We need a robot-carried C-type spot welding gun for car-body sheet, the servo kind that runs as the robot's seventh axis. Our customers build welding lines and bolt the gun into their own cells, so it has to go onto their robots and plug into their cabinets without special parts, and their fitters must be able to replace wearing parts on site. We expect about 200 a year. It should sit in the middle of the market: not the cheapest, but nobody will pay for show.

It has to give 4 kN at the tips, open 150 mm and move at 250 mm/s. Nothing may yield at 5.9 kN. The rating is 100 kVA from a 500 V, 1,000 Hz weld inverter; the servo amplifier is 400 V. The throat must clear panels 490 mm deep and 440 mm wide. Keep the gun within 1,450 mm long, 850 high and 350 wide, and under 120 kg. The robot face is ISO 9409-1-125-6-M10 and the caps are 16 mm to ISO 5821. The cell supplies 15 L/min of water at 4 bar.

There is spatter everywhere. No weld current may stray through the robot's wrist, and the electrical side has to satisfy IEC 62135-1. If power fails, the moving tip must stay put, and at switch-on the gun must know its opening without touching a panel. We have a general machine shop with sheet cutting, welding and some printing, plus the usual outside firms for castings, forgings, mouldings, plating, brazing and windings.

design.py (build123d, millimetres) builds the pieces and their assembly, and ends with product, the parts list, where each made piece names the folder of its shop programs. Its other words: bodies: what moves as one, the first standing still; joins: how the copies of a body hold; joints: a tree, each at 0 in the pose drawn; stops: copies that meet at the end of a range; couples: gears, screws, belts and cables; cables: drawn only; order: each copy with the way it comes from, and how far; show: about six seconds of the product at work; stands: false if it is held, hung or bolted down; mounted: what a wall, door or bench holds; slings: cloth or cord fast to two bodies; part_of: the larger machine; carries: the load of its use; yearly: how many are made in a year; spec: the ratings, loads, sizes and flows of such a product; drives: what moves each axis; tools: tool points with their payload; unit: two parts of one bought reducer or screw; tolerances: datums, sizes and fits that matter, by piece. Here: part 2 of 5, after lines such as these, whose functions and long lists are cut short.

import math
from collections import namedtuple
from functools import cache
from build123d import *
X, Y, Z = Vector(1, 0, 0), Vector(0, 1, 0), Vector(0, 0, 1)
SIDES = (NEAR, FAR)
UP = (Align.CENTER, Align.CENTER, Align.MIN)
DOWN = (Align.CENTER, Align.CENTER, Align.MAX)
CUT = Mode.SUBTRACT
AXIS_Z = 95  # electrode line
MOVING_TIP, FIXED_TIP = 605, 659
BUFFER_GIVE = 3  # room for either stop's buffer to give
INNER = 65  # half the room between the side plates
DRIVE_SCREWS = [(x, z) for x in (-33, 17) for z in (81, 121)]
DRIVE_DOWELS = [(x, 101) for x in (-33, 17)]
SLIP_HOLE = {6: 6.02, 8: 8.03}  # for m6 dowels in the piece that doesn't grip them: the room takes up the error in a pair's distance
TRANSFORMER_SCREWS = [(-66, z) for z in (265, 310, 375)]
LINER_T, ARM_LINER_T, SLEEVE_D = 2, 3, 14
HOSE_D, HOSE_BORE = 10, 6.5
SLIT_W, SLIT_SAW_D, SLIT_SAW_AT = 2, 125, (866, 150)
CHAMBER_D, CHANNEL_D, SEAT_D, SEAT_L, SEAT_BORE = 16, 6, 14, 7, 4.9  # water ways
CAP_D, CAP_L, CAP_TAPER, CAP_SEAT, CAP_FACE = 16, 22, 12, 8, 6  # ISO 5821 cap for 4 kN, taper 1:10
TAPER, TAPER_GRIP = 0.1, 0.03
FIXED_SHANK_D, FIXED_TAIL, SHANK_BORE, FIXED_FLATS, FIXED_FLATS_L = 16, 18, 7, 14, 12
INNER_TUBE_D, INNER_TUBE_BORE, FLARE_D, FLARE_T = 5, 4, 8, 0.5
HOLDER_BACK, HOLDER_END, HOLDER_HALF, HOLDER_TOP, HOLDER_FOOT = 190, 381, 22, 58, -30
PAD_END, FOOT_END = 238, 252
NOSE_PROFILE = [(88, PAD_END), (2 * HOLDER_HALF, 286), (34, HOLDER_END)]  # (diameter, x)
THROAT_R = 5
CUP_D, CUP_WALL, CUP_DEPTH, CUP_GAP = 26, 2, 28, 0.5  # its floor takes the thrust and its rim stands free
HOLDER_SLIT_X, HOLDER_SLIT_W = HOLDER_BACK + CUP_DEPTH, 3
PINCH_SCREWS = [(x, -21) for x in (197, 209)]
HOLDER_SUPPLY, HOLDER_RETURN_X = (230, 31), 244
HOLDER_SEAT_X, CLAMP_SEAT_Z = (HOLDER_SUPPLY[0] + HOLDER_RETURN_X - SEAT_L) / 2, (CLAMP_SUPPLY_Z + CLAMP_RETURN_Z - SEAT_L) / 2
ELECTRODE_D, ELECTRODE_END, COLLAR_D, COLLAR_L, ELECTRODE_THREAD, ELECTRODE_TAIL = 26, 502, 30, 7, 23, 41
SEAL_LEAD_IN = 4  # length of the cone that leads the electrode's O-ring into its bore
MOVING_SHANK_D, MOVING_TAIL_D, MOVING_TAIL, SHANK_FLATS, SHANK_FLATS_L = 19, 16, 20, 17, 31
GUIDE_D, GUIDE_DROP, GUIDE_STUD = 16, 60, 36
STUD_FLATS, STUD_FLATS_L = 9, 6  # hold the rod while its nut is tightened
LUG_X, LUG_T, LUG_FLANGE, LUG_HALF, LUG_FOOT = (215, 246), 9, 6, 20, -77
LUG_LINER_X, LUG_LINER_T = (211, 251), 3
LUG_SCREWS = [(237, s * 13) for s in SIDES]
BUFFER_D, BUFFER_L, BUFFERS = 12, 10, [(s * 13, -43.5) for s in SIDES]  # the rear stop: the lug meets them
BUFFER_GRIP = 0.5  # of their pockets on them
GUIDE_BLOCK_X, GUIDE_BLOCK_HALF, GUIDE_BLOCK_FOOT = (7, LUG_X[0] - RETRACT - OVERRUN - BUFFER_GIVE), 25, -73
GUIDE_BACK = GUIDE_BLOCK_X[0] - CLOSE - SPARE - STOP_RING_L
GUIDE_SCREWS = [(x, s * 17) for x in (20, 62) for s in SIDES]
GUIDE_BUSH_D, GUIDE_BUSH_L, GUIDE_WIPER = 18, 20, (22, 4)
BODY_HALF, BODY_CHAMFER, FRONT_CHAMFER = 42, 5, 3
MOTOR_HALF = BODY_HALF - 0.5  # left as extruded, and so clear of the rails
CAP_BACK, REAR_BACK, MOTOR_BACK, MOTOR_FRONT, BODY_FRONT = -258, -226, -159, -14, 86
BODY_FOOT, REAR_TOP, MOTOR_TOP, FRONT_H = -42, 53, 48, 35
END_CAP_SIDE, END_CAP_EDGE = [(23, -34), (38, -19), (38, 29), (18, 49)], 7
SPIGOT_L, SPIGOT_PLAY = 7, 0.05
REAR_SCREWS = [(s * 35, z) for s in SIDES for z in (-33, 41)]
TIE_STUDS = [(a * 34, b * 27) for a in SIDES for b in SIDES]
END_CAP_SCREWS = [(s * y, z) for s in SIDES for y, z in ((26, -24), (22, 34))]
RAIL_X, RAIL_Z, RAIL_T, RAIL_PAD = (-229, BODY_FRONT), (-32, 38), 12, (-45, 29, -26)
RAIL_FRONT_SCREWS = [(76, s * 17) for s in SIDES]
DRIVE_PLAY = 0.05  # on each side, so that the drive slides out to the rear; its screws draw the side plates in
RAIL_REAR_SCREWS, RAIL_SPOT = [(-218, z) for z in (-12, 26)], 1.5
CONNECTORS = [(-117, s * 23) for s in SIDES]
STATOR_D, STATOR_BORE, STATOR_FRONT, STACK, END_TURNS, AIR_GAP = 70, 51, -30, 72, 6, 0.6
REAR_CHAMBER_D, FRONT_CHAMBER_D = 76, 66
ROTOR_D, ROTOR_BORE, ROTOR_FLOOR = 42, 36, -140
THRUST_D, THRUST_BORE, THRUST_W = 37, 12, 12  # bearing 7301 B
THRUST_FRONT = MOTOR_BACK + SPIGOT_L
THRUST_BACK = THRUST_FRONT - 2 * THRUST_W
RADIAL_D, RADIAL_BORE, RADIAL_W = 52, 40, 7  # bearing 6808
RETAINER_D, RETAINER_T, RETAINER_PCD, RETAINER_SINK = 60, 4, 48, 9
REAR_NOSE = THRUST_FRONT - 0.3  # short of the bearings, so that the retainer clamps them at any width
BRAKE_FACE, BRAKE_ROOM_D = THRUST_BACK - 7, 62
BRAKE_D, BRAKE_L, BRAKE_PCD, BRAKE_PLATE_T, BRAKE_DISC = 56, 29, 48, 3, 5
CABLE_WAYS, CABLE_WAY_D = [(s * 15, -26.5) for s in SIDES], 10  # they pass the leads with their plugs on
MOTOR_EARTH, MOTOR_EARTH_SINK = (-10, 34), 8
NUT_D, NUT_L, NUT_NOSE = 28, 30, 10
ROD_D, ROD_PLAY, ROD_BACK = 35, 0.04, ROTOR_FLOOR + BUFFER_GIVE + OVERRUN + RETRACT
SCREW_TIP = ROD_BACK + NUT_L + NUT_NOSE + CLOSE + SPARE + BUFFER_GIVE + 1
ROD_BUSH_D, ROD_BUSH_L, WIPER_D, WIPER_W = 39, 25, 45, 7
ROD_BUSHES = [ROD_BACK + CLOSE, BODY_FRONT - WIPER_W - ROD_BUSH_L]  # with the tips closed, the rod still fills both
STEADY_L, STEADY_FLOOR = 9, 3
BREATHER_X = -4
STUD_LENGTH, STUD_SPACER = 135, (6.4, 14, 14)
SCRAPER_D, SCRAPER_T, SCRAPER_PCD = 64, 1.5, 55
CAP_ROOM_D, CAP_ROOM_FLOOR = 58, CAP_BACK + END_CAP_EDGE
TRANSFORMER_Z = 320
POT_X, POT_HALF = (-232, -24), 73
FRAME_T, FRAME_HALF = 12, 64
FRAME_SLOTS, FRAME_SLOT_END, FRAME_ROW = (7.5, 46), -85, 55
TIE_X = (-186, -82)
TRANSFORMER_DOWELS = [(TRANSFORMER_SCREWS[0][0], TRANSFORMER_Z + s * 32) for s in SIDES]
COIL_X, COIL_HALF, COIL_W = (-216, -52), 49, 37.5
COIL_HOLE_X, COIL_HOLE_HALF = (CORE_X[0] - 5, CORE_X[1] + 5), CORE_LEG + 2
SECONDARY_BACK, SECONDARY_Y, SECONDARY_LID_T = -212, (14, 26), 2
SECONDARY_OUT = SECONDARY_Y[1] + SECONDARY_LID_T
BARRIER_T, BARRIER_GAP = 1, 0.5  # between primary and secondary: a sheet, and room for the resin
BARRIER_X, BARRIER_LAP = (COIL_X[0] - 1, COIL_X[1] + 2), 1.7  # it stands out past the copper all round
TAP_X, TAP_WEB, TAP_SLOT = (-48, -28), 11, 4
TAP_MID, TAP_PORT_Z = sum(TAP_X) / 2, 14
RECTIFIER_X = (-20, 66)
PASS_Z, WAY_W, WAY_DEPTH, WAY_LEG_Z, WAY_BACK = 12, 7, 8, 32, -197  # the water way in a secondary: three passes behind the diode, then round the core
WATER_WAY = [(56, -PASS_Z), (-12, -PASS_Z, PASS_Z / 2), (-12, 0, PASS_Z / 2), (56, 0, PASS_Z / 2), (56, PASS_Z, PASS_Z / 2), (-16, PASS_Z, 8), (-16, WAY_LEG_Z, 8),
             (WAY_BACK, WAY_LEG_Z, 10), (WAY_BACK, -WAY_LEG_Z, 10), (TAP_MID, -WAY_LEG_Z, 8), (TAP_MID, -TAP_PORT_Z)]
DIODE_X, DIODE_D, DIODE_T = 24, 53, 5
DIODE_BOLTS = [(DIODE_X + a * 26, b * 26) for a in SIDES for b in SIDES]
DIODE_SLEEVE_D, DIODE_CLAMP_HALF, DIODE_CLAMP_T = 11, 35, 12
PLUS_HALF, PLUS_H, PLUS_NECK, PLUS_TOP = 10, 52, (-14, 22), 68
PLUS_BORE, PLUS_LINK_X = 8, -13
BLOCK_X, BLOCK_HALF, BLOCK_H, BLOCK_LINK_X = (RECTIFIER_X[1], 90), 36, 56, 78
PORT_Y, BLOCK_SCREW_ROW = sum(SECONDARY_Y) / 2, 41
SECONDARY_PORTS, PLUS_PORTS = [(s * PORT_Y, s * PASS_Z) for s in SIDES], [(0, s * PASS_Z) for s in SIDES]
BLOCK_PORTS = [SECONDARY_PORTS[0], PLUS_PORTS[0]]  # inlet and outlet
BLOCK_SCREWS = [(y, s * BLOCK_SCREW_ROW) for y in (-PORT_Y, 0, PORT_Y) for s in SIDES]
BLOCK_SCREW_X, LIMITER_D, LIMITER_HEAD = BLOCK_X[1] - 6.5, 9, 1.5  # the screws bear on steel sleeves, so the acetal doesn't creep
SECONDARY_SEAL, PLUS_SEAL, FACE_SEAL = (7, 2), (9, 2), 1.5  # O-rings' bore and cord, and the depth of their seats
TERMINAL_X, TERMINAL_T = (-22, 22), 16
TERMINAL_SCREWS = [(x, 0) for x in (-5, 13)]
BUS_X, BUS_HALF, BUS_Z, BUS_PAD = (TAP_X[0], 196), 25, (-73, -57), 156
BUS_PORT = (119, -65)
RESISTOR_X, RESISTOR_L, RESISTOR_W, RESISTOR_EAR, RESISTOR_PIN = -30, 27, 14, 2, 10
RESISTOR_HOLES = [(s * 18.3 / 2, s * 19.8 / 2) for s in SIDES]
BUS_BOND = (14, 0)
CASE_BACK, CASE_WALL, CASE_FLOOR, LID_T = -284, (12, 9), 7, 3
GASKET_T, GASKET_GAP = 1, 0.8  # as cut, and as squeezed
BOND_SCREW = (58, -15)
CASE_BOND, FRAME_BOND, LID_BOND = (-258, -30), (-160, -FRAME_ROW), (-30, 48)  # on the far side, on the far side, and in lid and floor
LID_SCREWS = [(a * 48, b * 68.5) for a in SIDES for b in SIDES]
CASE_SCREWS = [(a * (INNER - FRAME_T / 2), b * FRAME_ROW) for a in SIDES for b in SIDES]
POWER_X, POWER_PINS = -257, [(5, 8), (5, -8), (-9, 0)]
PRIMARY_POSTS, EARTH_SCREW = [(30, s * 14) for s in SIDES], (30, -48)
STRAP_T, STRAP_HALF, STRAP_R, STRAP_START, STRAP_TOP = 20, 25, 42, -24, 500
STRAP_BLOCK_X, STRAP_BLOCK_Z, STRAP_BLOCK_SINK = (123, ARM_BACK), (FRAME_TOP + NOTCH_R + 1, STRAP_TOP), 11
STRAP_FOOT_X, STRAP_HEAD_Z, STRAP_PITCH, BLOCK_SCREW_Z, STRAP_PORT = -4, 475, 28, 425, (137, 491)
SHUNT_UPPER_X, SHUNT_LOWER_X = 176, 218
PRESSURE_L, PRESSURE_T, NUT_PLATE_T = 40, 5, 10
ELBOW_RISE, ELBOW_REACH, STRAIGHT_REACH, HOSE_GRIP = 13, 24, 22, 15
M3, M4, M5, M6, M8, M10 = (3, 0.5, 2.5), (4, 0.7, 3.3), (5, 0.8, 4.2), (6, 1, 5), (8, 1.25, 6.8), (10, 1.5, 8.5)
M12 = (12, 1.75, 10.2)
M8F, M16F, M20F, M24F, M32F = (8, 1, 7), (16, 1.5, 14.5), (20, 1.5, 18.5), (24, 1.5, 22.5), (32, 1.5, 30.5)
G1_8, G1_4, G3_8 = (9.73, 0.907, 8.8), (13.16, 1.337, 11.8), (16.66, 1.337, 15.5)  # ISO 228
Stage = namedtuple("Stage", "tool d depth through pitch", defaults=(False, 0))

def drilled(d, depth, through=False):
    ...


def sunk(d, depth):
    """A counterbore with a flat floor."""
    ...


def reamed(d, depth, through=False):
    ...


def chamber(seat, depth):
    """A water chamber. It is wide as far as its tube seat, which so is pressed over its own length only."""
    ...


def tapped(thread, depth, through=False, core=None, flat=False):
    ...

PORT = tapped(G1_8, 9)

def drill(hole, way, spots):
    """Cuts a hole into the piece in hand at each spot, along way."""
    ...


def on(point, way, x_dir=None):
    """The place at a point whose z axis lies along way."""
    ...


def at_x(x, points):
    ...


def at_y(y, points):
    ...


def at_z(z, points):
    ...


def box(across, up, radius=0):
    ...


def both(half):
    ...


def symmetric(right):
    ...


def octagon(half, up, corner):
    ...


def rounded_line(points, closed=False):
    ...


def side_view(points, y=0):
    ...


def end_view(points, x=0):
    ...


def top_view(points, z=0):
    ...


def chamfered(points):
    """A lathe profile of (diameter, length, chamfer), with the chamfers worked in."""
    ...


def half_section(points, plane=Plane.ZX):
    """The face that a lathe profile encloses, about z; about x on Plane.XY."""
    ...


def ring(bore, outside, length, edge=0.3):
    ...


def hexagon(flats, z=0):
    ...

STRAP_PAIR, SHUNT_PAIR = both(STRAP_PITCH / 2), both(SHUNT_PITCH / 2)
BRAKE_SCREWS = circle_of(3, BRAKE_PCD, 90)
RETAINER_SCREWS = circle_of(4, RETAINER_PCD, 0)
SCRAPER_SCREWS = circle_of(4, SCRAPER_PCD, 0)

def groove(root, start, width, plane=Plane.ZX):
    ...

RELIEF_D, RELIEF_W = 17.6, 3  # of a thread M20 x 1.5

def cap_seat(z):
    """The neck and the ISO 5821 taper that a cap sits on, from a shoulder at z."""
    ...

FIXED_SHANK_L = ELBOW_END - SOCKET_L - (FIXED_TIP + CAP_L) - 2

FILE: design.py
FIXED_SHANK = [(FIXED_SHANK_D - FIXED_TAIL * TAPER, -FIXED_TAIL, 0.5), (FIXED_SHANK_D, 0), (FIXED_SHANK_D, FIXED_SHANK_L, 0.5), *cap_seat(FIXED_SHANK_L)]


def bored_through(outside, bore):
    return [*outside, (bore, outside[-1][1]), (bore, outside[0][1])]


def make_fixed_shank():
    with BuildPart() as shank:
        revolve(half_section(bored_through(FIXED_SHANK, SHANK_BORE)))
        with Locations(*[(0, s * (FIXED_FLATS / 2 + 5), FIXED_SHANK_L) for s in SIDES]):
            Box(FIXED_SHANK_D, 10, FIXED_FLATS_L, align=DOWN, mode=CUT)
    return shank.part


TUBE_SEAT = bored_through([(SEAT_D + 0.05, 0, 0.5), (SEAT_D + 0.05, SEAT_L, 0.5)], SEAT_BORE)


def make_tube_seat():
    with BuildPart() as seat:  # parts the supply from the return
        revolve(half_section(TUBE_SEAT))
    return seat.part


def make_strap_block():
    (back, face), (low, top) = STRAP_BLOCK_X, STRAP_BLOCK_Z
    with BuildPart() as block:
        extrude(end_view(box(both(STRAP_HALF), (low, top), 2), back), face - back, dir=X)
        drill(sunk(19, STRAP_BLOCK_SINK) + drilled(9, face - back, True), X, [(back, y, BLOCK_SCREW_Z) for y in STRAP_PAIR])
        drill(drilled(9, face - back, True), X, [(back, y, STRAP_HEAD_Z) for y in STRAP_PAIR])
        for s in SIDES:
            drill(tapped(G1_8, 9, core=STRAP_HALF + 1), -s * Y, at_y(s * STRAP_HALF, [STRAP_PORT]))
    return block.part


def pressure_plate(half, pair, thick, hole):
    with BuildPart() as plate:
        extrude(top_view(box(both(PRESSURE_L / 2), both(half), 3)), thick, dir=Z)
        drill(hole, -Z, [(0, y, thick) for y in pair])
    return plate.part


def make_strap_plate():
    return pressure_plate(STRAP_HALF, STRAP_PAIR, PRESSURE_T, drilled(9, PRESSURE_T, True))


def make_shunt_plate():
    return pressure_plate(HOLDER_HALF, SHUNT_PAIR, PRESSURE_T, drilled(9, PRESSURE_T, True))


def make_shunt_nut_plate():
    return pressure_plate(HOLDER_HALF, SHUNT_PAIR, NUT_PLATE_T, tapped(M8, NUT_PLATE_T, True))


# ======================================================================== Moving electrode

HOLDER_OUTLINE = [(HOLDER_BACK, HOLDER_FOOT, 2), (FOOT_END, HOLDER_FOOT, 1), (FOOT_END, -HOLDER_HALF, THROAT_R), (HOLDER_END, -HOLDER_HALF), (HOLDER_END, HOLDER_HALF),
                  (290, HOLDER_HALF, 20), (PAD_END + 8, 45), (PAD_END, 45), (PAD_END, HOLDER_TOP), (HOLDER_BACK, HOLDER_TOP, 2)]
HOLDER_BORE = (*tapped(M20F, ELECTRODE_THREAD + 2), Stage("bore", CHAMBER_D, ELECTRODE_TAIL + 2),
               *chamber(HOLDER_END - HOLDER_SEAT_X - SEAT_L, HOLDER_END - HOLDER_SUPPLY[0] + 4))


def make_moving_holder():
    supply_x, supply_z = HOLDER_SUPPLY
    core = HOLDER_BORE[0]
    with BuildPart() as holder:
        extrude(side_view(HOLDER_OUTLINE), HOLDER_HALF, dir=Y, both=True)
        revolve(half_section([*NOSE_PROFILE, (140, HOLDER_END), (140, PAD_END)], Plane.XY), Axis.X, mode=CUT)
        throat = [(FOOT_END, 50), (FOOT_END, NOSE_PROFILE[1][0] / 2, THROAT_R), (300, NOSE_PROFILE[1][0] / 2), (300, 50)]
        revolve(top_view(throat), Axis.X, -180, mode=CUT)  # the nose is round underneath, right up to the foot
        drill((Stage("bore", CUP_D, CUP_DEPTH),), X, [(HOLDER_BACK, 0, 0)])
        extrude(end_view(box(both(HOLDER_HALF), (HOLDER_FOOT, -2)), HOLDER_SLIT_X - SLIT_W), SLIT_W, dir=X, mode=CUT)
        extrude(end_view(box(both(HOLDER_SLIT_W / 2), (HOLDER_FOOT, -10)), HOLDER_BACK), CUP_DEPTH - SLIT_W, dir=X, mode=CUT)
        drill(sunk(9.5, 5.5) + drilled(5.5, HOLDER_HALF) + tapped(M5, 38), -Y, at_y(HOLDER_HALF, PINCH_SCREWS))
        drill(HOLDER_BORE, -X, [(HOLDER_END, 0, 0)])
        with Locations(on((HOLDER_END - core.depth, 0, 0), -X)):
            Cone(core.d / 2, CHAMBER_D / 2, SEAL_LEAD_IN, align=UP, mode=CUT)
        drill(PORT + drilled(CHANNEL_D, HOLDER_HALF), Y, [(supply_x, -HOLDER_HALF, supply_z)])
        drill(tapped(M8F, 10, core=supply_z - HOLDER_FOOT + 4), Z, [(supply_x, 0, HOLDER_FOOT)])
        drill(PORT + drilled(CHANNEL_D, HOLDER_HALF - 4), -Y, [(HOLDER_RETURN_X, HOLDER_HALF, 0)])
        drill(tapped(M8F, 10, core=HOLDER_HALF - 4), Y, [(HOLDER_RETURN_X, -HOLDER_HALF, 0)])
        drill(tapped(M8, 17), -Z, [(SHUNT_LOWER_X, y, HOLDER_TOP) for y in SHUNT_PAIR])
        drill(tapped(M6, 14), Z, at_z(HOLDER_FOOT, LUG_SCREWS))
    return holder.part


ELECTRODE_L = ELECTRODE_END - HOLDER_END
ELECTRODE_OUTSIDE = [(CHAMBER_D - 0.05, -ELECTRODE_TAIL, 0.7), (CHAMBER_D - 0.05, -ELECTRODE_THREAD), (M20F[0], -ELECTRODE_THREAD, 1), (M20F[0], 0), (COLLAR_D, 0, 0.3),
                     (COLLAR_D, COLLAR_L, 1), (ELECTRODE_D, COLLAR_L), (ELECTRODE_D, ELECTRODE_L, 1.5)]
ELECTRODE_INSIDE = [(MOVING_TAIL_D - TAPER_GRIP, ELECTRODE_L), (MOVING_TAIL_D - TAPER_GRIP - 24 * TAPER, ELECTRODE_L - 24), (10, ELECTRODE_L - 24), (10, -ELECTRODE_TAIL)]
ELECTRODE_GROOVES = [(13.6, 3 - ELECTRODE_TAIL, 2), (RELIEF_D, -RELIEF_W, RELIEF_W)]  # (root diameter, start, width): O-ring, thread relief
COLLAR_FLATS = 27


def make_electrode_arm():
    with BuildPart() as electrode:
        revolve(half_section(ELECTRODE_OUTSIDE + ELECTRODE_INSIDE))
        for cut in ELECTRODE_GROOVES:
            revolve(groove(*cut), mode=CUT)
        with Locations(*[(0, s * (COLLAR_FLATS / 2 + 5), 0) for s in SIDES]):
            Box(COLLAR_D, 10, COLLAR_L, align=UP, mode=CUT)
    return electrode.part


MOVING_SHANK_L = MOVING_TIP - CAP_L - 2 - ELECTRODE_END
MOVING_SHANK = [(MOVING_TAIL_D - MOVING_TAIL * TAPER, -MOVING_TAIL, 0.5), (MOVING_TAIL_D + 2 * TAPER, 2), (MOVING_SHANK_D, 2, 0.3), (MOVING_SHANK_D, MOVING_SHANK_L - 22),
                (CAP_D, MOVING_SHANK_L), *cap_seat(MOVING_SHANK_L)]


def make_moving_shank():
    with BuildPart() as shank:
        revolve(half_section(bored_through(MOVING_SHANK, SHANK_BORE)))
        with Locations(*[(0, s * (SHANK_FLATS / 2 + 5), 0) for s in SIDES]):
            Box(MOVING_SHANK_D, 10, SHANK_FLATS_L, align=UP, mode=CUT)
    return shank.part


STUB_D = CUP_D - 2 * CUP_WALL
CUP_RIM = -CUP_GAP - CUP_WALL
CUP_OUTSIDE = [(CUP_D + 6, CUP_RIM, 0.3), (CUP_D + 6, -CUP_GAP, 0.3), (CUP_D - 0.04, -CUP_GAP), (CUP_D - 0.04, CUP_DEPTH, 0.5)]
CUP_INSIDE = [(0, CUP_DEPTH), (0, CUP_DEPTH - CUP_WALL), (STUB_D, CUP_DEPTH - CUP_WALL), (STUB_D, CUP_RIM, 0.5)]


def make_insulating_cup():
    with BuildPart() as cup:
        revolve(half_section(CUP_OUTSIDE + CUP_INSIDE))
    return cup.part


LUG_TOP = HOLDER_FOOT - LUG_LINER_T


def make_guide_lug():
    with BuildPart() as lug:
        extrude(end_view([(-LUG_HALF, LUG_TOP), (-LUG_HALF, LUG_FOOT, 12), (LUG_HALF, LUG_FOOT, 12), (LUG_HALF, LUG_TOP)], LUG_X[0]), LUG_T, dir=X)
        extrude(top_view(box(LUG_X, both(LUG_HALF)), LUG_TOP), LUG_FLANGE, dir=-Z)
        drill(drilled(12.6, LUG_T, True), -X, [(LUG_X[0] + LUG_T, 0, -GUIDE_DROP)])  # the rod finds its place in it with the slide fully back
        drill(drilled(9, LUG_FLANGE, True), -Z, at_z(LUG_TOP, LUG_SCREWS))
    return lug.part


def make_lug_liner():
    with BuildPart() as liner:
        extrude(top_view(box(LUG_LINER_X, both(HOLDER_HALF), 2)), LUG_LINER_T, dir=Z)
        drill(drilled(9, LUG_LINER_T, True), -Z, at_z(LUG_LINER_T, LUG_SCREWS))
    return liner.part


LUG_BUSH_HEAD, LUG_BUSH_BORE = 2, 6.3
LUG_BUSH = [(8.8, -8, 0.3), (8.8, 0), (13, 0), (13, LUG_BUSH_HEAD, 0.3)]


def make_lug_bush():
    with BuildPart() as bush:  # insulates the lug's screw
        revolve(half_section(bored_through(LUG_BUSH, LUG_BUSH_BORE)))
    return bush.part


GUIDE_L = LUG_X[0] - GUIDE_BACK
GUIDE_ROD = [(GUIDE_D - 0.04, -GUIDE_L, 1), (GUIDE_D - 0.04, 0, 0.3), (M12[0], 0), (M12[0], GUIDE_STUD, 1.2)]


def make_guide_rod():
    with BuildPart() as rod:
        revolve(half_section(bored_through(GUIDE_ROD, 0)))
        with Locations(*[(0, s * (STUD_FLATS / 2 + 5), GUIDE_STUD) for s in SIDES]):
            Box(GUIDE_D, 10, STUD_FLATS_L, align=DOWN, mode=CUT)
        drill(tapped(M8, 16), Z, [(0, 0, -GUIDE_L)])  # holds the stop ring
    return rod.part


def make_guide_block():
    (back, front), height = GUIDE_BLOCK_X, -FRONT_H - GUIDE_BLOCK_FOOT
    with BuildPart() as block:
        extrude(top_view(box(GUIDE_BLOCK_X, both(GUIDE_BLOCK_HALF), 3), GUIDE_BLOCK_FOOT), height, dir=Z)
        drill(sunk(*GUIDE_WIPER) + reamed(GUIDE_BUSH_D, front - back, True), -X, [(front, 0, -GUIDE_DROP)])
        drill(sunk(BUFFER_D - BUFFER_GRIP, BUFFER_L - BUFFER_GIVE), -X, at_x(front, BUFFERS))
        drill(sunk(11, 10) + drilled(6.6, height, True), Z, at_z(GUIDE_BLOCK_FOOT, GUIDE_SCREWS))
    return block.part


# ======================================================================== Actuator

ROD_L, STUB_L = HOLDER_BACK + CUP_RIM - CUP_GAP - ROD_BACK, CUP_DEPTH + 2 * CUP_GAP
ROD_OUTSIDE = [(ROD_D - ROD_PLAY, 0, 0.5), (ROD_D - ROD_PLAY, ROD_L, 1.5), (STUB_D - 0.04, ROD_L), (STUB_D - 0.04, ROD_L + STUB_L, 0.5)]
ROD_BORE = M24F[2]
ROD_HOLE = (Stage("bore", NUT_D, NUT_L), *tapped(M24F, NUT_L + NUT_NOSE + 3, core=SCREW_TIP + STEADY_L - ROTOR_FLOOR))  # the ball nut's pilot and thread, and room for the screw


def make_push_rod():
    """It sheathes the ball nut, so only its own ground face runs in the bushes."""
    with BuildPart() as rod:
        revolve(half_section(bored_through(ROD_OUTSIDE, 0)))
        drill(ROD_HOLE, Z, [(0, 0, 0)])
    return rod.part


STEADY_RING = [(6.1, 0), (ROD_BORE - 0.3, 0, 0.5), (ROD_BORE - 0.3, STEADY_L, 0.5), (10.5, STEADY_L, 0.3), (10.5, STEADY_FLOOR), (6.1, STEADY_FLOOR)]


def make_steady_ring():
    with BuildPart() as steady:  # steadies the screw's tip in the rod
        revolve(half_section(STEADY_RING))
    return steady.part


RADIAL_BACK = MOTOR_FRONT - SPIGOT_L
MAGNETS_BACK = STATOR_FRONT - STACK - 2
ROTOR_OUTSIDE = [(20, THRUST_FRONT, 0.3), (20, THRUST_FRONT + 6), (44, THRUST_FRONT + 6, 1), (44, MAGNETS_BACK, 0.5), (ROTOR_D - 0.03, MAGNETS_BACK),
                 (ROTOR_D - 0.03, RADIAL_BACK, 0.3), (RADIAL_BORE + 0.01, RADIAL_BACK), (RADIAL_BORE + 0.01, MOTOR_FRONT, 0.5)]
ROTOR_INSIDE = [(ROTOR_BORE, MOTOR_FRONT), (ROTOR_BORE, ROTOR_FLOOR), (THRUST_BORE, ROTOR_FLOOR), (THRUST_BORE, THRUST_FRONT)]
ROTOR_KEYWAY = (4, THRUST_BORE / 2 + 1.8)  # DIN 6885


def make_rotor_tube():
    with BuildPart() as tube:
        revolve(half_section(ROTOR_OUTSIDE + ROTOR_INSIDE, Plane.XY), Axis.X)
        extrude(end_view(box((0, ROTOR_KEYWAY[1]), both(ROTOR_KEYWAY[0] / 2)), THRUST_FRONT), ROTOR_FLOOR - THRUST_FRONT, dir=X, mode=CUT)
    return tube.part


def make_bearing_retainer():
    with BuildPart() as retainer:  # clamps the thrust bearings' outer rings
        Cylinder(RETAINER_D / 2, RETAINER_T, align=UP)
        Hole(15.5)
        with Locations(*CABLE_WAYS):
            Hole(CABLE_WAY_D / 2 + 0.5)
        drill(drilled(4.5, RETAINER_T, True), -Z, at_z(RETAINER_T, RETAINER_SCREWS))
        with Locations(*at_z(RETAINER_T, RETAINER_SCREWS)):
            Cone(4.5 / 2, RETAINER_SINK / 2, (RETAINER_SINK - 4.5) / 2, align=DOWN, mode=CUT)
    return retainer.part


def make_brake_plate():
    with BuildPart() as plate:  # the steel face that the brake's disc rubs on
        Cylinder(BRAKE_D / 2, BRAKE_PLATE_T, align=UP)
        Hole(8)
        drill(drilled(3.2, BRAKE_PLATE_T, True), -Z, at_z(BRAKE_PLATE_T, BRAKE_SCREWS))
    return plate.part


def make_end_cap():
    length = REAR_BACK - GASKET_GAP - CAP_BACK
    with BuildPart() as cap:
        extrude(end_view(symmetric(END_CAP_SIDE), CAP_BACK), length, dir=X)
        chamfer(cap.edges().group_by(Axis.X)[0], END_CAP_EDGE)
        with Locations(on((CAP_BACK + length, 0, 0), X)):
            Cylinder((BRAKE_ROOM_D - 0.1) / 2, GASKET_GAP + 2, align=UP)
        with Locations(on((CAP_ROOM_FLOOR, 0, 0), X)):
            Cylinder(CAP_ROOM_D / 2, length, align=UP, mode=CUT)  # for the encoder, and the slack of its lead and the brake's
        drill(sunk(8, 12) + drilled(4.5, length, True), X, at_x(CAP_BACK, END_CAP_SCREWS))
    return cap.part


def make_cap_gasket():
    with BuildPart() as gasket:
        extrude(end_view(symmetric(END_CAP_SIDE)), GASKET_T, dir=X)
        drill(drilled(BRAKE_ROOM_D, GASKET_T, True), X, [(0, 0, 0)])
        drill(drilled(4.5, GASKET_T, True), X, at_x(0, END_CAP_SCREWS))
    return gasket.part


REAR_SECTION = octagon(BODY_HALF, (BODY_FOOT, REAR_TOP), BODY_CHAMFER)
MOTOR_SECTION = octagon(MOTOR_HALF, (BODY_FOOT, MOTOR_TOP), BODY_CHAMFER)
FRONT_SECTION = octagon(BODY_HALF, both(FRONT_H), FRONT_CHAMFER)
REAR_SPIGOT = [(REAR_CHAMBER_D - SPIGOT_PLAY, MOTOR_BACK), (REAR_CHAMBER_D - SPIGOT_PLAY, REAR_NOSE, 0.7)]
REAR_INSIDE = [(THRUST_D, REAR_NOSE, 0.5), (THRUST_D, THRUST_BACK), (30, THRUST_BACK), (30, BRAKE_FACE), (BRAKE_ROOM_D, BRAKE_FACE), (BRAKE_ROOM_D, REAR_BACK, 0.5)]
REAR_SEAL = (REAR_CHAMBER_D - 2.4, MOTOR_BACK + 2, 2)


def bore_room(inside):
    """The room that a list of (diameter, x, chamfer) leaves in a housing, from one end face to the other."""
    first, last = inside[0], inside[-1]
    return half_section([(0, first[1]), *chamfered([(first[0] + 9, first[1]), *inside, (last[0] + 9, last[1])])[1:-1], (0, last[1])], Plane.XY)


def make_rear_housing():
    with BuildPart() as housing:
        extrude(end_view(REAR_SECTION, REAR_BACK), MOTOR_BACK - REAR_BACK, dir=X)
        revolve(half_section(bored_through(REAR_SPIGOT, 0), Plane.XY), Axis.X)
        revolve(groove(*REAR_SEAL, Plane.XY), Axis.X, mode=CUT)
        revolve(bore_room(REAR_INSIDE), Axis.X, mode=CUT)
        drill(drilled(7, MOTOR_BACK - REAR_BACK, True), X, at_x(REAR_BACK, REAR_SCREWS))
        drill(tapped(M4, 12), X, at_x(REAR_BACK, END_CAP_SCREWS))
        drill(tapped(M3, 10), X, at_x(BRAKE_FACE, BRAKE_SCREWS))
        drill(tapped(M4, 10), -X, at_x(REAR_NOSE, RETAINER_SCREWS))
        drill(sunk(CABLE_WAY_D, 68), -X, at_x(REAR_NOSE, CABLE_WAYS))
        drill(sunk(13, MOTOR_EARTH_SINK) + tapped(M4, MOTOR_EARTH_SINK + 8), X, at_x(REAR_BACK, [MOTOR_EARTH]))
        for s in SIDES:
            drill(tapped(M6, 9.5, core=11), -s * Y, at_y(s * BODY_HALF, RAIL_REAR_SCREWS))  # stops short of the brake's room
    return housing.part


MOTOR_INSIDE = [(REAR_CHAMBER_D, MOTOR_BACK, 1), (REAR_CHAMBER_D, MAGNETS_BACK - 3), (STATOR_D + 0.05, MAGNETS_BACK), (STATOR_D + 0.05, STATOR_FRONT),
                (FRONT_CHAMBER_D, STATOR_FRONT), (FRONT_CHAMBER_D, MOTOR_FRONT, 1)]


def make_motor_housing():
    with BuildPart() as housing:
        extrude(end_view(MOTOR_SECTION, MOTOR_BACK), MOTOR_FRONT - MOTOR_BACK, dir=X)
        revolve(bore_room(MOTOR_INSIDE), Axis.X, mode=CUT)
        drill(tapped(M6, 15), X, at_x(MOTOR_BACK, REAR_SCREWS))
        drill(tapped(M6, 15), -X, at_x(MOTOR_FRONT, TIE_STUDS))
        drill(tapped(M16F, 21, True), Z, at_z(BODY_FOOT, CONNECTORS))
    return housing.part


FRONT_SPIGOT = [(FRONT_CHAMBER_D - SPIGOT_PLAY, RADIAL_BACK, 0.7), (FRONT_CHAMBER_D - SPIGOT_PLAY, MOTOR_FRONT)]
FRONT_INSIDE = [(RADIAL_D, RADIAL_BACK, 0.5), (RADIAL_D, MOTOR_FRONT + 1), (ROD_D + 2, MOTOR_FRONT + 1), (ROD_D + 2, ROD_BUSHES[0]), (ROD_BUSH_D, ROD_BUSHES[0]),
                (ROD_BUSH_D, BODY_FRONT - WIPER_W, 0.5), (WIPER_D, BODY_FRONT - WIPER_W), (WIPER_D, BODY_FRONT, 0.5)]
FRONT_SEAL = (FRONT_CHAMBER_D - 2.4, MOTOR_FRONT - 4, 2)


def make_front_housing():
    length = BODY_FRONT - MOTOR_FRONT
    with BuildPart() as housing:
        extrude(end_view(FRONT_SECTION, MOTOR_FRONT), length, dir=X)
        revolve(half_section(bored_through(FRONT_SPIGOT, 0), Plane.XY), Axis.X)
        revolve(groove(*FRONT_SEAL, Plane.XY), Axis.X, mode=CUT)
        revolve(bore_room(FRONT_INSIDE), Axis.X, mode=CUT)
        for x, way in ((MOTOR_FRONT, X), (BODY_FRONT, -X)):
            drill(drilled(6.6, length / 2 + 1), way, at_x(x, TIE_STUDS))
        drill(tapped(M4, 9), -X, at_x(BODY_FRONT, SCRAPER_SCREWS))
        drill(tapped(M6, 14), Z, at_z(-FRONT_H, GUIDE_SCREWS))
        drill(PORT + drilled(CHANNEL_D, 21), Z, [(BREATHER_X, 0, -FRONT_H)])  # the rod moves 144 cm3 of air a stroke
        for s in SIDES:
            drill(tapped(M8, 15), -s * Y, at_y(s * BODY_HALF, RAIL_FRONT_SCREWS))
    return housing.part


def make_scraper():
    with BuildPart() as scraper:  # takes weld spatter off the rod, and holds the wiper in
        with BuildSketch():
            Circle(SCRAPER_D / 2)
            Circle(ROD_D / 2 + 0.25, mode=CUT)
            with Locations(*SCRAPER_SCREWS):
                Circle(4.5 / 2, mode=CUT)
        extrude(amount=SCRAPER_T)
    return scraper.part


def make_far_rail():
    face, pad = BODY_HALF + RAIL_T, INNER - BODY_HALF
    with BuildPart() as rail:
        extrude(side_view(box(RAIL_X, RAIL_Z, 6), BODY_HALF), RAIL_T, dir=Y)
        extrude(side_view(box(RAIL_PAD[:2], (RAIL_PAD[2], RAIL_Z[1]), 4), face), INNER - DRIVE_PLAY - face, dir=Y)
        drill(sunk(14, 4) + drilled(9, RAIL_T, True), -Y, at_y(face, RAIL_FRONT_SCREWS))
        drill(sunk(13, RAIL_SPOT) + drilled(6.6, RAIL_T, True), -Y, at_y(face, RAIL_REAR_SCREWS))
        drill(tapped(M8, pad, True), -Y, [(x, INNER, z - AXIS_Z) for x, z in DRIVE_SCREWS])
        drill(reamed(SLIP_HOLE[6], 13), -Y, [(x, INNER, z - AXIS_Z) for x, z in DRIVE_DOWELS])
    return rail.part


def make_near_rail():
    with BuildPart() as rail:
        add(mirror(make_far_rail(), Plane.XZ, mode=Mode.PRIVATE))
    return rail.part


# ======================================================================== Transformer

def secondary_outline(front=RECTIFIER_X[1]):
    (left, right), hole = COIL_HOLE_X, COIL_HOLE_HALF
    return [(SECONDARY_BACK, COIL_HALF, 16), (front, COIL_HALF, 2), (front, -COIL_HALF, 2), (RECTIFIER_X[0], -COIL_HALF, 4), (RECTIFIER_X[0], TAP_SLOT, 4), (right, TAP_SLOT, 1),
            (right, hole, 4), (left, hole, 4), (left, -hole, 4), (right, -hole, 4), (right, -TAP_SLOT, 1), (TAP_X[1], -TAP_SLOT, 1), (TAP_X[1], -COIL_HALF, 2), (SECONDARY_BACK, -COIL_HALF, 16)]


def make_secondary():
    """One turn round the core. Its long leg ends in the diode's anode pad, its short leg at the centre tap; the water runs all along it."""
    thick, face, front, port_end = SECONDARY_Y[1] - SECONDARY_Y[0], -SECONDARY_Y[1], RECTIFIER_X[1], WATER_WAY[0][0] - WAY_W / 2
    with BuildPart() as turn:
        extrude(side_view(secondary_outline(), face), thick, dir=Y)
        extrude(Plane.XZ.offset(-face) * Face(rounded_line(WATER_WAY).offset_2d(WAY_W / 2)), WAY_DEPTH, dir=Y, mode=CUT)
        drill(drilled(DIODE_SLEEVE_D, thick, True), Y, at_y(face, DIODE_BOLTS))
        drill(drilled(CHANNEL_D, thick, True), Y, at_y(face, WATER_WAY[-1:]))
        drill(drilled(CHANNEL_D, front - port_end), -X, at_x(front, SECONDARY_PORTS[:1]))
        with Locations(on((port_end, *SECONDARY_PORTS[0]), -X)):
            Cone(CHANNEL_D / 2, 0, 0.3 * CHANNEL_D, align=UP, mode=CUT)  # the drill's point
        drill(tapped(M6, 14), -X, at_x(front, [(y, z) for y, z in BLOCK_SCREWS if y < 0]))
    return turn.part


def make_secondary_lid():
    with BuildPart() as lid:  # it ends short of the water block's seat
        extrude(side_view(secondary_outline(RECTIFIER_X[1] - 0.5), -SECONDARY_OUT), SECONDARY_LID_T, dir=Y)
        drill(drilled(DIODE_SLEEVE_D, SECONDARY_LID_T, True), Y, at_y(-SECONDARY_OUT, DIODE_BOLTS))
    return lid.part


BARRIERS = [place for inside in (SECONDARY_Y[0] - BARRIER_T, SECONDARY_OUT) for place in (Pos(0, -inside - BARRIER_T, 0), Pos(0, inside, 0))]


def make_winding_barrier():
    hole = box((COIL_HOLE_X[0] + BARRIER_LAP, COIL_HOLE_X[1] - BARRIER_LAP), both(COIL_HOLE_HALF - BARRIER_LAP), 3.2)
    with BuildPart() as barrier:  # with the resin and the primary's wrap, it bears the 4 kV test
        extrude(side_view(box(BARRIER_X, both(COIL_HALF + BARRIER_LAP), 4)), BARRIER_T, dir=Y)
        extrude(side_view(hole), BARRIER_T, dir=Y, mode=CUT)
    return barrier.part


def tap_block():
    """The centre tap without its water way: it touches the short leg of each secondary only."""
    with BuildPart() as block:
        extrude(top_view(box(TAP_X, both(TAP_WEB)), BUS_Z[1]), COIL_HALF - BUS_Z[1], dir=Z)
        for s in SIDES:
            extrude(side_view(box(TAP_X, sorted((s * TAP_SLOT, s * COIL_HALF))), s * TAP_WEB), SECONDARY_Y[0] - TAP_WEB, dir=s * Y)
    return block.part


def make_centre_tap():
    with BuildPart() as link:  # takes the water from one secondary to the other; the bus bar closes its bore
        add(tap_block())
        drill(drilled(8, TAP_PORT_Z + 4 - BUS_Z[1]), Z, [(TAP_MID, 0, BUS_Z[1])])
        for s in SIDES:
            drill(drilled(CHANNEL_D, SECONDARY_Y[0] + 1), -s * Y, [(TAP_MID, s * SECONDARY_Y[0], s * TAP_PORT_Z)])
    return link.part


def make_bus_bar():
    low, top = BUS_Z
    with BuildPart() as bar:
        extrude(top_view(box(BUS_X, both(BUS_HALF), 3), low), top - low, dir=Z)
        extrude(top_view(box((BUS_PAD, BUS_X[1]), both(BUS_HALF), 3), low), 2, dir=-Z)  # the shunt's contact pad
        drill(tapped(M3, 8), Z, [(RESISTOR_X + x, y, low) for x, y in RESISTOR_HOLES])
        drill(tapped(M4, 11), Z, at_z(low, [BUS_BOND]))
        drill(drilled(9, top - low + 2, True), -Z, [(SHUNT_UPPER_X, y, top) for y in SHUNT_PAIR])
        for s in SIDES:
            drill(tapped(G1_8, 9, core=BUS_HALF + 1), -s * Y, at_y(s * BUS_HALF, [BUS_PORT]))
    return bar.part

def make_positive_plate():
    """At 5 L/min the diodes run 11 K over the water for each kW that they lose, and the seat of their switch 9."""
    (back, front), (neck_back, neck_front) = RECTIFIER_X, PLUS_NECK
    shape = [(back, -PLUS_H, 2), (front, -PLUS_H, 1), (front, PLUS_H, 1), (neck_front, PLUS_H, 4), (neck_front, PLUS_TOP, 1), (neck_back, PLUS_TOP, 1),
             (neck_back, PLUS_H, 4), (back, PLUS_H, 1)]
    with BuildPart() as plate:
        extrude(side_view(shape), PLUS_HALF, dir=Y, both=True)
        for s in SIDES:
            with Locations(on((DIODE_X, s * (SECONDARY_Y[0] - DIODE_T), 0), s * Y)):
                Cylinder(DIODE_D / 2 + 0.2, DIODE_T, align=UP, mode=CUT)  # centres the diode
        drill(drilled(DIODE_SLEEVE_D, 2 * PLUS_HALF, True), Y, at_y(-PLUS_HALF, DIODE_BOLTS))
        drill(sunk(PLUS_BORE, front - PLUS_LINK_X), -X, at_x(front, PLUS_PORTS))  # two passes between the diodes, inside the rows of bolts
        drill(tapped(M8F, 10, core=PLUS_H + PASS_Z + PLUS_BORE / 2, flat=True), Z, [(PLUS_LINK_X, 0, -PLUS_H)])  # joins them behind the bolts
        drill(tapped(M6, 14), -X, at_x(front, [(y, z) for y, z in BLOCK_SCREWS if y == 0]))
        drill(tapped(M6, 12), -Z, at_z(PLUS_TOP, TERMINAL_SCREWS))
    return plate.part


DIODE_CLAMP_OUTLINE = box((DIODE_X - DIODE_CLAMP_HALF, DIODE_X + DIODE_CLAMP_HALF), both(DIODE_CLAMP_HALF), 6)


def diode_plate(thick, hole):
    with BuildPart() as plate:
        extrude(side_view(DIODE_CLAMP_OUTLINE), thick, dir=Y)
        drill(hole, Y, at_y(0, DIODE_BOLTS))
    return plate.part


def make_diode_liner():
    return diode_plate(LINER_T, drilled(DIODE_SLEEVE_D, LINER_T, True))


def make_diode_clamp():
    return diode_plate(DIODE_CLAMP_T, drilled(9, DIODE_CLAMP_T, True))


def make_diode_nut_plate():
    return diode_plate(DIODE_CLAMP_T, tapped(M8, DIODE_CLAMP_T, True))


DIODE_SLEEVE = ring(8.4, DIODE_SLEEVE_D - 0.4, 2 * (SECONDARY_OUT + LINER_T) - 0.6, 0.2)


def make_diode_sleeve():
    with BuildPart() as sleeve:
        revolve(half_section(DIODE_SLEEVE))
    return sleeve.part


def make_water_block():
    """Leads the water into the near secondary, and from the far one through the positive plate; it keeps the three insulated."""
    back, front = BLOCK_X
    way = sunk(CHANNEL_D, BLOCK_LINK_X - back + CHANNEL_D / 2)
    with BuildPart() as block:
        extrude(end_view(box(both(BLOCK_HALF), both(BLOCK_H), 4), back), front - back, dir=X)
        for (bore, cord), ports in ((SECONDARY_SEAL, SECONDARY_PORTS), (PLUS_SEAL, PLUS_PORTS)):
            drill(sunk(bore + 2 * cord, FACE_SEAL) + way, X, at_x(back, ports))
        drill(tapped(M8F, 10, core=BLOCK_HALF + PORT_Y + 4, flat=True), Y, [(BLOCK_LINK_X, -BLOCK_HALF, PASS_Z)])
        drill(PORT, -X, at_x(front, BLOCK_PORTS))  # elbows and plug are tightened to 2 N m only; the water pushes each with 30 N
        drill(sunk(11, front - BLOCK_SCREW_X + LIMITER_HEAD) + drilled(LIMITER_D, front - back, True), -X, at_x(front, BLOCK_SCREWS))
    return block.part


def make_positive_terminal():
    with BuildPart() as terminal:
        extrude(top_view(box(TERMINAL_X, both(STRAP_HALF), 2)), TERMINAL_T, dir=Z)
        drill(sunk(11, 6.5) + drilled(6.6, TERMINAL_T, True), -Z, at_z(TERMINAL_T, TERMINAL_SCREWS))
        drill(tapped(M8, TERMINAL_T, True), -Z, [(STRAP_FOOT_X, y, TERMINAL_T) for y in STRAP_PAIR])
    return terminal.part


def frame_outline():
    """Three rails, open at the back; the resin shows between them."""
    (back, front), (mid, rail) = POT_X, FRAME_SLOTS
    upper = [(back, mid), (FRAME_SLOT_END, mid, 8), (FRAME_SLOT_END, rail, 8), (back, rail), (back, FRAME_HALF), (front, FRAME_HALF)]
    return upper + [(p[0], -p[1], *p[2:]) for p in upper[::-1]]


def make_transformer_frame():
    """Turned over, it is the other side's frame: each tie screw's head lies in one frame and its thread in the other."""
    with BuildPart() as frame:
        extrude(side_view(frame_outline(), -INNER), FRAME_T, dir=Y)
        drill(sunk(11, 6.5) + drilled(6.6, FRAME_T, True), Y, [(x, -INNER, FRAME_ROW) for x in TIE_X])
        drill(tapped(M6, FRAME_T, True), Y, [(x, -INNER, -FRAME_ROW) for x in TIE_X])
        drill(tapped(M8, FRAME_T, True), Y, sorted({(x, -INNER, s * (z - TRANSFORMER_Z)) for x, z in TRANSFORMER_SCREWS for s in SIDES}))
        drill(tapped(M5, 12), X, [(POT_X[0], y, z) for y, z in CASE_SCREWS if y < 0])
        drill(reamed(SLIP_HOLE[6], FRAME_T, True), Y, [(x, -INNER, z - TRANSFORMER_Z) for x, z in TRANSFORMER_DOWELS])
        drill(tapped(M6, FRAME_T, True), Y, [(FRAME_BOND[0], -INNER, -FRAME_BOND[1])])
        drill(tapped(M4, 11), -X, [(POT_X[1], -BOND_SCREW[0], -BOND_SCREW[1])])
    return frame.part


CASE_OUTLINE = box(both(INNER), both(POT_HALF), 4)
CASE_ROOM = box(both(INNER - CASE_WALL[0]), both(POT_HALF - CASE_WALL[1]), 11)


def make_terminal_case():
    depth = POT_X[0] - CASE_BACK
    with BuildPart() as case:
        extrude(end_view(CASE_OUTLINE, CASE_BACK), depth, dir=X)
        extrude(end_view(CASE_ROOM, CASE_BACK), depth - CASE_FLOOR, dir=X, mode=CUT)
        extrude(end_view(box((8, 50), both(34), 11), CASE_BACK), depth, dir=X, mode=CUT)  # the primary's posts come through here
        drill(sunk(9.5, depth - 20) + drilled(5.5, depth, True), X, at_x(CASE_BACK, CASE_SCREWS))
        drill(tapped(M4, 10), X, at_x(CASE_BACK, LID_SCREWS))
        drill(tapped(M6, CASE_FLOOR, True), -X, at_x(POT_X[0], [EARTH_SCREW]))
        drill(tapped(M4, CASE_FLOOR, True), -X, at_x(POT_X[0], [LID_BOND]))
        drill(tapped(M6, CASE_WALL[0], True), -Y, at_y(INNER, [CASE_BOND]))
        drill(tapped(M32F, CASE_WALL[0], True), Y, [(POWER_X, -INNER, 0)])
    return case.part


def make_case_gasket():
    with BuildPart() as gasket:
        extrude(end_view(CASE_OUTLINE), GASKET_T, dir=X)
        extrude(end_view(CASE_ROOM), GASKET_T, dir=X, mode=CUT)
        drill(drilled(4.5, GASKET_T, True), X, at_x(0, LID_SCREWS))
    return gasket.part


def make_case_lid():
    with BuildPart() as lid:
        extrude(end_view(CASE_OUTLINE), LID_T, dir=X)
        drill(drilled(4.5, LID_T, True), X, at_x(0, LID_SCREWS + [LID_BOND]))
    return lid.part


# ======================================================================== Standard parts

SOCKET_HEADS = {3: (5.5, 2.5), 4: (7, 3), 5: (8.5, 4), 6: (10, 5), 8: (13, 6), 10: (16, 8)}  # head diameter, key
BUTTON_HEADS = {4: (7.6, 2.2, 2.5), 8: (14, 4.4, 5)}  # head diameter, height, key
NUTS = {4: (7, 3.2), 10: (16, 8.4), 12: (18, 10.8)}  # across flats, height


@cache
def turned(*profile):
    with BuildPart() as piece:
        revolve(half_section(profile))
    return piece.part


@cache
def cap_screw(d, length):
    head, key = SOCKET_HEADS[d]
    with BuildPart() as screw:  # ISO 4762
        revolve(half_section([(0, -length), (d, -length, min(0.6, 0.12 * d)), (d, 0), (head, 0), (head, d, 0.09 * d), (0, d)]))
        extrude(hexagon(key, d), 0.55 * d, dir=-Z, mode=CUT)
    return screw.part


@cache
def make_countersunk_screw():
    with BuildPart() as screw:  # ISO 10642 M4x12
        revolve(half_section([(0, -12), (4, -12, 0.5), (4, -2.48), (8.96, 0), (0, 0)]))
        extrude(hexagon(2.5), 1.5, dir=-Z, mode=CUT)
    return screw.part


@cache
def button_screw(d, length):
    head, height, key = BUTTON_HEADS[d]
    with BuildPart() as screw:  # ISO 7380
        revolve(half_section([(0, -length), (d, -length, 0.5), (d, 0), (head, 0), (head, 0.14 * height), (0.91 * head, 0.41 * height), (1.24 * key, height), (0, height)]))
        extrude(hexagon(key, height), 0.6 * height, dir=-Z, mode=CUT)
    return screw.part


@cache
def make_shunt_screw():
    (d, length), (bore, outside, thick) = SHUNT_SCREW, SPRING_WASHER[SHUNT_SCREW[0]]
    with BuildPart() as screw:  # DIN 6900-5: its captive spring washer spreads the load on the soft bus bar
        add(Pos(0, 0, thick) * hex_nut(d, 13, 5.3))
        revolve(half_section([(0, thick - length), (d, thick - length, 0.6), (d, 0), (outside, 0), (outside, thick), (d, thick), (d, thick + 5.3), (0, thick + 5.3)]))
    return screw.part


@cache
def make_tapping_screw():
    with BuildPart() as screw:  # ISO 7049 2.9x9.5
        revolve(half_section([(0, -9.5), (0.6, -9.5), (2.9, -7.2), (2.9, 0), (5.5, 0), (5.5, 2.4, 0.7), (0, 2.4)]))
        for turn in (0, 90):
            with Locations((0, 0, 2.4)):
                Box(3, 0.7, 1.4, rotation=(0, 0, turn), align=DOWN, mode=CUT)
    return screw.part


@cache
def hex_nut(d, flats, height):
    corners = flats / math.cos(math.radians(30))
    with BuildPart() as nut:  # ISO 4032
        extrude(hexagon(flats), height, dir=Z)
        revolve(half_section([(d, 0), (corners, 0, (corners - flats) / 2), (corners, height, (corners - flats) / 2), (d, height)]), mode=Mode.INTERSECT)
    return nut.part


@cache
def make_dome_nut():
    with BuildPart() as nut:  # DIN 1587 M6
        add(hex_nut(6, 10, 4.8))
        with Locations((0, 0, 4.8)):
            Cylinder(4.75, 7.2, align=UP)
        fillet(nut.edges().group_by(Axis.Z)[-1], 4.5)
        Cylinder(3, 7.2, align=UP, mode=CUT)
    return nut.part


def make_guide_nut():
    with BuildPart() as nut:  # ISO 7040 M12
        add(hex_nut(12, *NUTS[12]))
        revolve(half_section([(12, 10.8), (16.9, 10.8), (14.4, 14.4), (12, 14.4)]))
    return nut.part


def disc(d, length, edge):
    return turned((0, 0), (d, 0, edge), (d, length, edge), (0, length))


def dowel(d, length):
    return disc(d, length, d / 10)  # ISO 2338


def pull_dowel(d, length, screw):
    """ISO 8735: it is drawn out of its blind hole by the thread."""
    return turned((0, 0), (d, 0, d / 10), (d, length, 0.3), (screw[0], length), (screw[0], length - d), (0, length - d))


def make_tie_stud():
    return turned((0, -STUD_LENGTH), (M6[0], -STUD_LENGTH, 0.6), (M6[0], 0), (0, 0))


def bush(bore, outside, length, edge=0.3):
    return turned(*ring(bore, outside, length, edge))


def make_water_block_sleeve():
    tight = LIMITER_D + 0.15
    return turned(*bored_through([(tight, BLOCK_X[0] - BLOCK_SCREW_X, 0.3), (tight, -LIMITER_HEAD), (10.8, -LIMITER_HEAD), (10.8, 0)], 6.4))


@cache
def o_ring(bore, cord):
    with BuildPart() as seal:
        Torus((bore + cord) / 2, cord / 2)
    return seal.part


def wiper(bore, outside, width):
    return turned((bore + 2, 0), (outside, 0, 0.3), (outside, width), (bore, width), (bore, width / 2))


@cache
def taper_plug(d, length, key):
    with BuildPart() as plug:  # DIN 906
        revolve(half_section([(0, -length), (d, -length, 0.6), (d, 0, 0.6), (0, 0)]))
        extrude(hexagon(key), length / 2, dir=-Z, mode=CUT)
    return plug.part


@cache
def parallel_key(width, length):
    with BuildPart() as key:  # DIN 6885 A
        with BuildSketch():
            SlotOverall(length, width)
        extrude(amount=width)
    return key.part


@cache
def cable_lug(hole, width, palm, length, tube, bore):
    end, barrel = length - width / 2, 0.38 * length
    with BuildPart() as lug:
        with BuildSketch():
            Circle(width / 2)
            Polygon((0, -width / 2), (end - barrel, -tube / 2), (end - barrel, tube / 2), (0, width / 2), align=None)
            Circle(hole / 2, mode=CUT)
        extrude(amount=palm)
        with Locations(on((end, 0, tube / 2), X)):
            Cylinder(tube / 2, barrel + 2, align=DOWN)
            Cylinder(bore / 2, barrel, align=DOWN, mode=CUT)
    return lug.part


POWER_LUG, EARTH_LUG, BOND_LUG = (8.4, 16, 2.4, 39, 10.6, 8.2), (6.4, 12, 2, 30, 7.5, 5.5), (4.3, 8, 1.6, 18, 4.2, 2.6)


@cache
def make_electrode_cap():
    floor = CAP_SEAT + 2
    with BuildPart() as cap:  # ISO 5821, form F
        Cylinder(CAP_D / 2, CAP_L, align=UP)
        fillet(cap.edges().group_by(Axis.Z)[-1], (CAP_D - CAP_FACE) / 2)
        revolve(half_section([(0, 0), (CAP_TAPER - TAPER_GRIP, 0), (CAP_TAPER - TAPER_GRIP - floor * TAPER, floor), (0, floor + 2.5)]), mode=CUT)
    return cap.part


# ======================================================================== Water fittings and hoses

FITTING_THREAD, FITTING_D, BANJO_D, BANJO_H = 7, 14.5, 16, 22


@cache
def make_elbow_fitting():
    with BuildPart() as fitting:
        revolve(half_section([(0, -FITTING_THREAD), (G1_8[0], -FITTING_THREAD, 0.6), (G1_8[0], 0), (BANJO_D, 0, 0.5), (BANJO_D, BANJO_H, 1), (0, BANJO_H)]))
        with Locations(on((ELBOW_REACH, 0, ELBOW_RISE), X)):
            Cylinder(FITTING_D / 2, ELBOW_REACH, align=DOWN)
            Cylinder(HOSE_D / 2, HOSE_GRIP, align=DOWN, mode=CUT)
            Cylinder(CHANNEL_D / 2, ELBOW_REACH, align=DOWN, mode=CUT)
        drill(drilled(HOSE_BORE, FITTING_THREAD + ELBOW_RISE + 4), Z, [(0, 0, -FITTING_THREAD)])
        extrude(hexagon(5, BANJO_H), 3, dir=-Z, mode=CUT)
    return fitting.part


@cache
def straight_fitting(thread, flats, hose_d, bore):
    floor, barrel = STRAIGHT_REACH - HOSE_GRIP, hose_d + 4.5
    with BuildPart() as fitting:
        extrude(hexagon(flats), 6, dir=Z)
        revolve(half_section([(0, -FITTING_THREAD), (thread, -FITTING_THREAD, 0.6), (thread, 0), (barrel, 0), (barrel, STRAIGHT_REACH, 0.8), (0, STRAIGHT_REACH)]))
        revolve(half_section([(0, -FITTING_THREAD), (bore, -FITTING_THREAD), (bore, floor), (hose_d, floor), (hose_d, STRAIGHT_REACH), (0, STRAIGHT_REACH)]), mode=CUT)
    return fitting.part


def hose(path, outside=HOSE_D, bore=HOSE_BORE):
    with BuildPart() as run:
        with BuildSketch(Plane(origin=path @ 0, z_dir=path % 0)):
            Circle(outside / 2)
            Circle(bore / 2, mode=CUT)
        sweep(path=path)
    return run.part


def inner_tube(path):
    with BuildPart() as tube:
        add(hose(path, INNER_TUBE_D, INNER_TUBE_BORE))
        with BuildSketch(Plane(origin=path @ 0, z_dir=path % 0)):
            Circle(FLARE_D / 2)  # flared hot, behind its seat
            Circle(INNER_TUBE_BORE / 2, mode=CUT)
        extrude(amount=-FLARE_T)
    return tube.part


TIE_W, TIE_T, TIE_HEAD = 2.5, 1, 4.5


@cache
def make_hose_tie():
    with BuildPart() as tie:  # its tail is cut off
        Cylinder(HOSE_D / 2 + TIE_T, TIE_W)
        with Locations((HOSE_D / 2 + TIE_HEAD / 2, 0)):
            Box(TIE_HEAD, TIE_HEAD, TIE_HEAD)
        Cylinder(HOSE_D / 2, TIE_HEAD, mode=CUT)
    return tie.part


FLOW_SWITCH_X, FLOW_SWITCH_W, FLOW_SWITCH_H = (-17, 27), 30, 26


def make_flow_switch():
    with BuildPart() as switch:
        extrude(top_view(box(FLOW_SWITCH_X, both(FLOW_SWITCH_W / 2), 12)), FLOW_SWITCH_H, dir=Z)
        chamfer(switch.edges().group_by(Axis.Z)[-1], 2)
        revolve(half_section([(0, 0), (G1_4[0], 0), (G1_4[0], -9, 0.8), (5, -9), (5, -19, 1), (0, -19)]))
    return switch.part


# ======================================================================== Laminated conductors

LEAF_PITCH, LEAF_GAP = 0.8, 0.2
